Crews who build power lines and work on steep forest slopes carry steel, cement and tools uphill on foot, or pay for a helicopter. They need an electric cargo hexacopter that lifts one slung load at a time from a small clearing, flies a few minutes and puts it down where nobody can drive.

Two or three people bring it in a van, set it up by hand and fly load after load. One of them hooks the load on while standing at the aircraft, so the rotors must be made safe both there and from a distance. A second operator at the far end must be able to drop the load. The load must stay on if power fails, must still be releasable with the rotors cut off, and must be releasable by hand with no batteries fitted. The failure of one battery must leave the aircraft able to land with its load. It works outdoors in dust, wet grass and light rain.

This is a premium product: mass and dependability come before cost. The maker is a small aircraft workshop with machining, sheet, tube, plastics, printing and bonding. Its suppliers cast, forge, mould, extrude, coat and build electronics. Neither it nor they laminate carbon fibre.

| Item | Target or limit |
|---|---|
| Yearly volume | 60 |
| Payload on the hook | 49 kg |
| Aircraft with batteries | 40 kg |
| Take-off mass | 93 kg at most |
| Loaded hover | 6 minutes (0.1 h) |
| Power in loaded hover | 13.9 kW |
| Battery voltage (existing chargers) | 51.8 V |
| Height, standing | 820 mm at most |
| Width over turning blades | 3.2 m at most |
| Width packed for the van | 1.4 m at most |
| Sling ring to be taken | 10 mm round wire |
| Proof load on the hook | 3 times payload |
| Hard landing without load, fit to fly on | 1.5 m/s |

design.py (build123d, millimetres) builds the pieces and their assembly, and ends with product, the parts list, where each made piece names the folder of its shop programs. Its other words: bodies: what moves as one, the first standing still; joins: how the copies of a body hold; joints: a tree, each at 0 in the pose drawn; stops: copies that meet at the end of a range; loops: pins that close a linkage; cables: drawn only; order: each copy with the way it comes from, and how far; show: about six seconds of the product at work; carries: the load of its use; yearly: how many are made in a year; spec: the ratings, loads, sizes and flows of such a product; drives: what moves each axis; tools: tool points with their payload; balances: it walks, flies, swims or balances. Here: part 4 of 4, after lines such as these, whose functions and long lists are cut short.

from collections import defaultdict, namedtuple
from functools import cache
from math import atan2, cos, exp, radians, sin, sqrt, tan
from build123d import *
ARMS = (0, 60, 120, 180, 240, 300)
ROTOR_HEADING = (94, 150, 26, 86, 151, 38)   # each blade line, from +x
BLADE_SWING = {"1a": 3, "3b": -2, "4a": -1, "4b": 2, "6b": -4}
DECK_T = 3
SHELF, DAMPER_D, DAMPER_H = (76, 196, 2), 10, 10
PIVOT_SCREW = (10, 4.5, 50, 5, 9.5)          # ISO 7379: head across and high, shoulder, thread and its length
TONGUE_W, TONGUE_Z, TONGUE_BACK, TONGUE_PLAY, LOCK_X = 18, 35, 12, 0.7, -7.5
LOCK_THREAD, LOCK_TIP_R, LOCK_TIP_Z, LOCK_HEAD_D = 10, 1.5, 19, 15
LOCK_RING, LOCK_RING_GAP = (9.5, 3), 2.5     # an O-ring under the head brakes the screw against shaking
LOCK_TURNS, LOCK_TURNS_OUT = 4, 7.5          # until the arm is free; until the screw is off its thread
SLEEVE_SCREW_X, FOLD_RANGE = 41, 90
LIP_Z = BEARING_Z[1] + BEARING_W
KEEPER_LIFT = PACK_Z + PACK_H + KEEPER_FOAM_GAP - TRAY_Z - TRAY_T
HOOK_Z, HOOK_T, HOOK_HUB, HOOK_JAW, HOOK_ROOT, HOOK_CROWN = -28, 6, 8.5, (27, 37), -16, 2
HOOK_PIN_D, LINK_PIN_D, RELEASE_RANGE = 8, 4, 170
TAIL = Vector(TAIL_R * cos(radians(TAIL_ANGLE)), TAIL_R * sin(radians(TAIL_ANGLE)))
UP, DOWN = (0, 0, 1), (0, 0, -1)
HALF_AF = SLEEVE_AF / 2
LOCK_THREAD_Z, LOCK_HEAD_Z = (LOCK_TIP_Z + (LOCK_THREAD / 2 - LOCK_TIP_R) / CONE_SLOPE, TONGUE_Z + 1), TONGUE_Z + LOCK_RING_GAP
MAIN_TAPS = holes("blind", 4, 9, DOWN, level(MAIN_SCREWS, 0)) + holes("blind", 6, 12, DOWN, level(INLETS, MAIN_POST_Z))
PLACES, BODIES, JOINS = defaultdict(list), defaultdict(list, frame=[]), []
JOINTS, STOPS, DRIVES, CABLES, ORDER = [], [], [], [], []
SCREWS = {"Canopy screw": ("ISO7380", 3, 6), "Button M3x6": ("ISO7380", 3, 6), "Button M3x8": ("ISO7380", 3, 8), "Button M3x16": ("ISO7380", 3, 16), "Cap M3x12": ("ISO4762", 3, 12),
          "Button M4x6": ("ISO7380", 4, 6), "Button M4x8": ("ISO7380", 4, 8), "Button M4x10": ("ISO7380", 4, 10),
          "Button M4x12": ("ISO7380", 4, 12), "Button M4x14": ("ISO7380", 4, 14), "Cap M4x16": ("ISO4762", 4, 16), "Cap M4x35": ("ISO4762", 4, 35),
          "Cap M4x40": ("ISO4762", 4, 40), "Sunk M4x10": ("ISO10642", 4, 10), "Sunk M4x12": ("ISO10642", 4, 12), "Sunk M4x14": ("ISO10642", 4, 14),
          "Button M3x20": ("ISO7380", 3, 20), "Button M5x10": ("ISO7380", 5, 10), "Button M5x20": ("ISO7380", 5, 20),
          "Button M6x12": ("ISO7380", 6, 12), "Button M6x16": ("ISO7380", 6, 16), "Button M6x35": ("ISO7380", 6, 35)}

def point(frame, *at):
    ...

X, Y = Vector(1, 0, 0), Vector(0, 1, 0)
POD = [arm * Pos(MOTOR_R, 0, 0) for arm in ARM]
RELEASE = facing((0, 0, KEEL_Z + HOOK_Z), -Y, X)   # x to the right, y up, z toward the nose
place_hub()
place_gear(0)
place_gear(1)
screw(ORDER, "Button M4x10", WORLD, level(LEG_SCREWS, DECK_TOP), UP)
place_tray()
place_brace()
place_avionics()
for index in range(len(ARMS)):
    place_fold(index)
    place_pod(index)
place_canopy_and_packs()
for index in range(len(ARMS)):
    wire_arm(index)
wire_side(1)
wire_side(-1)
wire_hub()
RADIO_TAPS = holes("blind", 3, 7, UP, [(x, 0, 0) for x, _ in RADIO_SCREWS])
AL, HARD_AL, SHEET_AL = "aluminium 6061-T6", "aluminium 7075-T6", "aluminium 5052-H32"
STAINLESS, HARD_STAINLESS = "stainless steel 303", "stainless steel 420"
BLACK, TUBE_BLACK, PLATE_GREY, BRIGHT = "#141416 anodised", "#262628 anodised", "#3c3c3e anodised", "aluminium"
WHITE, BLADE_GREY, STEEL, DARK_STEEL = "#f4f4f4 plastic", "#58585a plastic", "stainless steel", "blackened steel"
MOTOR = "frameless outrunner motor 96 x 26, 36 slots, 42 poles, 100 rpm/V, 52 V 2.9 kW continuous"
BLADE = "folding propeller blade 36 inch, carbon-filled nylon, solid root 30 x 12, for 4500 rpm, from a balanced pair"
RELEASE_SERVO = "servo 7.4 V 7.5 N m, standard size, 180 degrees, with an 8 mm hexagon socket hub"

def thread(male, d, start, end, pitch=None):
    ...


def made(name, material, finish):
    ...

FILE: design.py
PIECES = {name: made(name, *rest) for name, *rest in [
    ("Lower deck", AL, BLACK), ("Upper deck", AL, BLACK), ("Root arm", AL, TUBE_BLACK), ("Post", AL, BRIGHT), ("Deck post", AL, BRIGHT),
    ("Canopy bracket", SHEET_AL, BLACK),
    ("Canopy", "ABS", WHITE), ("Belly", "ABS", WHITE), ("Shelf", AL, BLACK), ("Power board", "FR4", "#16181a plastic"), ("Inner hinge", HARD_AL, BLACK),
    ("Outer hinge", HARD_AL, BLACK), ("Lock screw", HARD_STAINLESS, DARK_STEEL), ("Lock handle", HARD_STAINLESS, DARK_STEEL),
    ("Arm tube", AL, TUBE_BLACK), ("Pod clamp", AL, BLACK), ("Housing", AL, BLACK), ("Housing lid", AL, BLACK), ("Port cover", "ASA", "black plastic"),
    ("Lens", "PC", "clear"), ("Lens pad", "silicone", "white rubber"), ("Lamp board", "FR4", "white plastic"), ("Motor base", AL, BLACK),
    ("Motor shaft", STAINLESS, STEEL), ("Outer spacer", AL, BRIGHT), ("Inner spacer", STAINLESS, STEEL), ("Retainer", STAINLESS, STEEL),
    ("Rotor ring", "mild steel S235", "black paint"), ("Rotor cap", AL, BLACK), ("Propeller hub", HARD_AL, BLACK), ("Propeller plate", HARD_AL, BLACK),
    ("Blade bush", STAINLESS, STEEL), ("Blade washer", "acetal (POM)", "black plastic"),
    ("Leg", HARD_AL, TUBE_BLACK), ("Skid", HARD_AL, TUBE_BLACK), ("Foot", "foam", "#3a3a3c rubber"),
    ("Skid plug", "ABS", "black plastic"), ("Tee", AL, BLACK), ("Leg socket", AL, BLACK), ("Leg collar", AL, BLACK), ("Side plate", HARD_AL, TUBE_BLACK),
    ("Radio plate", AL, TUBE_BLACK), ("Brace", AL, TUBE_BLACK), ("Brace end", AL, BLACK), ("Tray hanger", HARD_AL, BLACK), ("Tray", AL, PLATE_GREY),
    ("Keel plate", AL, BLACK), ("Keeper", AL, TUBE_BLACK), ("Hook", "alloy steel 42CrMo4", "blackened steel"), ("Link", "phosphor bronze", "bronze"),
    ("Hook pin", STAINLESS, STEEL), ("Link pin", HARD_STAINLESS, STEEL), ("Hook spacer", "acetal (POM)", "white plastic"),
    ("Front cheek", "stainless steel 304", STEEL), ("Rear cheek", "stainless steel 304", STEEL),
    ("Keeper foam", "foam", "black rubber"), ("Pack pad", "foam", "black rubber"), ("Cord grip", "rubber EPDM", "black rubber"), ("Bay rim", "PETG", "#303032 plastic"),
    ("Cross frame", HARD_AL, BLACK), ("Crank", HARD_AL, BLACK), ("Well bridge", AL, BLACK), ("Phase grommet", "rubber EPDM", "black rubber"),
]}
PIECES["Lock screw"]["threads"] = [thread(True, LOCK_THREAD, (0, 0, LOCK_THREAD_Z[0]), (0, 0, LOCK_THREAD_Z[1]))]
PIECES["Outer hinge"]["threads"] = [thread(False, LOCK_THREAD, (LOCK_X, 0, TONGUE_Z), (LOCK_X, 0, HALF_AF + TONGUE_PLAY))]
PIECES |= {name: {"bought": f"{standard} M{d}x{length}"} for name, (standard, d, length) in SCREWS.items()}
for name in ("Button M3x6", "Button M3x8", "Button M4x6", "Button M4x8", "Cap M4x16", "Button M6x35"):
    PIECES[name]["finish"] = STEEL
PIECES |= {
    "Lock nut M4": {"bought": "ISO10511 M4"},
    "Lock nut M5": {"bought": "ISO7040 M5"},
    "Lock nut M6": {"bought": "ISO7040 M6"},
    "Fold pin": {"bought": "shoulder screw ISO 7379 6 x 50, M5, 12.9", "material": "steel", "finish": "zinc steel", "grams": 15,
                 "threads": [thread(True, PIVOT_SCREW[3], (0, 0, -PIVOT_SCREW[2]), (0, 0, -PIVOT_SCREW[2] - PIVOT_SCREW[4]))]},
    "Cone washer": {"bought": "conical spring washer DIN 6796 M6, 2 high", "material": "spring steel", "finish": DARK_STEEL, "grams": 1.4},
    "Friction washer": {"bought": "friction washer 14 x 6.2 x 1, woven phenolic", "material": "phenolic laminate", "finish": "brown plastic"},
    "Blade wave washer": {"bought": "DIN137 M10"},
    "Blade CCW": {"bought": BLADE + ", anticlockwise", "finish": BLADE_GREY, "grams": 105},
    "Blade CW": {"bought": BLADE + ", clockwise", "finish": BLADE_GREY, "grams": 105},
    "Circlip": {"bought": "circlip DIN 472 32 x 1.2", "material": "spring steel", "finish": DARK_STEEL, "grams": 2.2, "flexible": True},
    "Clip 3.2": {"bought": "DIN6799 3.2"},
    "Clip 6": {"bought": "DIN6799 6"},
    "Bearing outer ring": {"bought": "BEARING 6002"},
    "Bearing inner ring": {"bought": "BEARING 6002"},
    "Stator": {"bought": MOTOR, "material": "copper", "finish": "copper", "grams": 900},
    "Magnet ring": {"bought": MOTOR, "material": "steel", "finish": "nickel", "grams": 130},
    "Speed controller": {"bought": "potted speed controller 14S 120 A on a metal base, with keyed sockets and 12 V lamp output", "finish": "dark grey plastic", "grams": 130},
    "Thermal pad": {"bought": "thermal gap pad 84 x 48 x 0.6, 3 W/mK", "material": "silicone", "finish": "grey rubber"},
    "Phase plug": {"bought": "keyed right-angle plug, three poles of 120 A", "finish": "yellow plastic", "grams": 12},
    "Arm plug": {"bought": "keyed right-angle plug, two poles of 120 A and two signal pins", "finish": "yellow plastic", "grams": 9},
    "Lamp plug": {"bought": "keyed right-angle plug, two poles of 2 A", "finish": "white plastic", "grams": 0.5},
    "Main switch": {"bought": "solid-state main switch 100 V, two inputs of 300 A and 450 A for seconds, with precharge, current sensors, overcurrent trip slower than the arm fuses, stop loop "
                              "and two unswitched outlets on each input, fused at 3 A", "finish": "dark grey paint", "grams": 480,
                    "threads": [thread(False, h.d, h.at, h.at + h.way * h.depth) for h in MAIN_TAPS]},
    "Terminal bush": {"bought": "solder-in terminal bush for M6, 300 A", "material": "copper", "finish": "tin", "grams": 4},
    "Arm fuse": {"bought": "surface-mount power fuse 100 A, 75 V DC, slow", "finish": "white plastic", "grams": 3},
    "Flight controller": {"bought": "flight controller 5 V 5 W with two supply ports, three inertial units and barometer", "finish": "black plastic", "grams": 90},
    "Power module": {"bought": "power module 100 V in, 12 V 3 A and 5 V 3 A out", "finish": "black plastic", "grams": 45},
    "Servo supply": {"bought": "servo regulator with two 100 V inputs behind diodes, 7.4 V 10 A out, with isolated signal", "finish": "black plastic", "grams": 55},
    "Compass": {"bought": "three-axis compass 5 V", "finish": "black plastic", "grams": 8},
    "Receiver": {"bought": "radio receiver 2.4 GHz 5 V", "finish": "dark grey plastic", "grams": 18},
    "Radio link": {"bought": "radio link 920 MHz for the second pilot, with two 12 V inputs behind diodes and remote stop contacts", "finish": "black plastic", "grams": 95,
                       "threads": [thread(False, 3, h.at, h.at + h.way * h.depth) for h in RADIO_TAPS]},
    "Satellite antenna": {"bought": "satellite receiver 5 V, one of a pair that gives the heading", "finish": "black plastic", "grams": 35},
    "Damper": {"bought": "silicone gel bobbin mount 10 x 10, 0.8 N/mm, M3 male and female", "finish": "black rubber", "grams": 2,
               "threads": [thread(True, 3, (0, 0, 0), (0, 0, -DECK_T - 2)), thread(False, 3, (0, 0, DAMPER_H), (0, 0, DAMPER_H - 5))]},
    "Wave washer": {"bought": "wave preload washer for a 32 mm bearing, 3 high, 80 N at 2", "finish": DARK_STEEL, "grams": 1.5},
    "Lock ring": {"bought": f"ORING {LOCK_RING[0]}x{LOCK_RING[1]}", "material": "rubber EPDM"},
    "Root edge guard": {"bought": "rubber edge guard 34 x 4", "material": "rubber EPDM", "finish": "black rubber"},
    "Fold edge guard": {"bought": "split rubber grommet 34 x 4 that grips a slit 15 mm corrugated conduit", "material": "rubber EPDM", "finish": "black rubber"},
    "Conduit guide": {"bought": "split nylon cable bush 34 x 18 x 10, ribbed, in two hinged halves", "material": "PA6", "finish": "black plastic"},
    "Tray grommet": {"bought": "split rubber grommet 12 x 4", "material": "rubber EPDM", "finish": "black rubber"},
    "Frame grommet": {"bought": "split rubber grommet 20 x 8", "material": "rubber EPDM", "finish": "black rubber"},
    "Lead grommet": {"bought": "split rubber sleeve grommet 24 x 15", "material": "rubber EPDM", "finish": "black rubber"},
    "Rim washer": {"bought": "self-adhesive rubber washer M3", "material": "rubber EPDM", "finish": "black rubber"},
    "Board spacer": {"bought": "nylon spacer M3 x 10", "material": "PA6", "finish": "white plastic"},
    "Keeper post": {"bought": "hexagon pillar M4 x 50, male and female", "finish": DARK_STEEL, "grams": 15,
                    "threads": [thread(True, 4, (0, 0, 0), (0, 0, -6)), thread(False, 4, (0, 0, KEEPER_LIFT), (0, 0, KEEPER_LIFT - 9))]},
    "Thumb screw": {"bought": "flat knurled thumb screw DIN 653 M4 x 10 with nylon patch", "finish": DARK_STEEL, "grams": 6,
                    "threads": [thread(True, 4, (0, 0, 0), (0, 0, -10))]},
    "Power socket": {"bought": "XT90PW board socket 90 A, 120 A for seconds", "finish": "yellow plastic", "grams": 11},
    "Power plug": {"bought": "XT90 cable plug 90 A, 120 A for seconds", "finish": "yellow plastic", "grams": 9},
    "Battery pack": {"bought": "lithium polymer pack 14S 51.8 V 18 Ah, 20 C and 25 C for seconds, with protection circuit and fuse slower than the arm fuses, thermistor and data port",
                     "finish": "#202022 plastic", "grams": 5400},
    "Pack plug": {"bought": "latching anti-spark battery plug 300 A, 450 A for seconds, with data pins", "finish": "black plastic", "grams": 55},
    "Arming switch": {"bought": "sealed two-pole toggle switch with locking lever 30 V 1 A, M6 bush", "finish": STEEL, "grams": 8,
                      "threads": [thread(True, 6, (0, 0, 0), (0, 0, 9), 0.75)]},
    "Switch nut": {"bought": "panel nut M6 x 0.75", "finish": STEEL, "grams": 0.5, "threads": [thread(False, 6, (0, 0, 0), (0, 0, 2), 0.75)]},
    "Crank bush": {"bought": "flanged polymer plain bearing 10 x 12 x 4, flange 18 x 1, dry running, 80 MPa", "material": "PA6-GF30", "finish": "dark grey plastic"},
    "Crank pin": {"bought": "hardened stainless dowel pin ISO 8734 4 m6 x 16", "material": HARD_STAINLESS, "finish": STEEL},
    "Servo spacer": {"bought": "aluminium spacer 6 x 3.2 x 14", "material": AL, "finish": BRIGHT},
    "Servo case": {"bought": RELEASE_SERVO, "finish": "black plastic", "grams": 68},
    "Servo arm": {"bought": RELEASE_SERVO, "finish": "red paint", "grams": 5},
}

SPIN = {f"rotor {k + 1}": -1 if k % 2 else 1 for k in range(len(ARMS))}
STOW = {f"blade {k + 1}{end}": 78 * side * (1 if sin(radians(ROTOR_HEADING[k] - ARMS[k])) > 0 else -1) - BLADE_SWING.get(f"{k + 1}{end}", 0)
        for k in range(len(ARMS)) for end, side in (("a", 1), ("b", -1))}

product = {
    "name": "Heavy-lift cargo hexacopter",
    "yearly": 60,
    "pieces": PIECES,
    "bodies": dict(BODIES),
    "joins": JOINS,
    "joints": JOINTS,
    "stops": STOPS,
    "loops": [{"between": ["link", "hook"], "at": point(RELEASE, *TAIL), "axis": list(Y)}],
    "drives": DRIVES,
    "tools": [{"on": "Hook-1", "at": point(RELEASE, 0, -HOOK_JAW[0], 0), "payload_kg": 49}],   # the load slides off the jaw, and does not swing with it
    "balances": True,
    # Supply rails
    #   51.8 V, 268 A in loaded hover and 576 A at peak: two 14S 18 Ah packs (1.86 kWh), each by two 25 mm2 leads with a 300 A plug at both ends
    #     to its own input of the main switch. One pack alone carries the hover. The switch's four posts are bolted to the power board.
    #   51.8 V, 45 A in hover and 96 A at peak to each speed controller: a 100 A fuse on the power board, an XT90 socket, two 6 mm2 leads inside the arm, and the arm plug.
    #   51.8 V, unswitched and fused at 3 A, from each pack to its own input of the servo supply: 7.4 V 10 A by a 1 mm2 lead to the release servo. Either pack works the hook.
    #   51.8 V, unswitched and fused at 3 A, from each pack to a power module of its own; either one keeps the flight controller and the radio link alive.
    #   5 V 3 A from each module to the flight controller, and from there to receiver, compass and satellite antennas.
    #   12 V 3 A from each module, by a lead of its own, to its own input of the radio link.
    #   12 V 0.1 A from each speed controller to its lamp board.
    # Each stator has three 6 mm2 leads and a plug on the controller under it; each controller and the servo supply have a signal lead from the flight controller.
    # Stop: the arming switch and the radio link's contacts lie in series in the main switch's stop loop. Either cuts all six rotor drives, without the flight controller.
    #   The contacts open on the stop command, or when both feeds are dead; the loss of one pack, fuse, module or feed leaves them shut. A lost signal starts the return.
    #   The hook stays alive behind the stop: the crew hooks on with the rotors dead, shuts the arming switch, walks clear, and only then releases the remote stop.
    #   With the packs unplugged the hook stays shut on its dead centre, and the crank's hand lever opens it.
    # The main switch reports each pack's current, and the cell voltages and temperature from its data line, to the flight controller. There are no brakes and no encoders.
    "cables": CABLES,
    "order": ORDER,
    "show": [
        {"move": {name: 1080 * hand for name, hand in SPIN.items()}, "seconds": 1.8, "steady": True},
        {"move": {name: 1800 * hand for name, hand in SPIN.items()} | {"release": RELEASE_RANGE}, "seconds": 1.2, "steady": True},
        {"move": {name: 2160 * hand for name, hand in SPIN.items()} | {"release": 0}, "seconds": 1},
        {"move": STOW | {f"lock {k + 1}": 360 * LOCK_TURNS for k in range(len(ARMS))}, "seconds": 1.2},
        {"move": {f"fold {k + 1}": FOLD_RANGE for k in range(len(ARMS))}, "seconds": 1.5},
    ],
    "carries": [{"on": ["Hook-1"], "newtons": 481}],
    "spec": {"size": [None, None, 820], "grams": 40000, "volts": 51.8, "watts": 13900, "run_hours": 0.1,
             "loads": [{"on": "Hook-1", "newtons": 481, "way": list(DOWN), "at": point(RELEASE, 0, -HOOK_JAW[0], 0)},
                       {"on": "Motor base-1", "newtons": 265, "way": list(UP), "at": point(POD[0], 0, 0, LIP_Z)}]},   # payload; a rotor's peak thrust
}
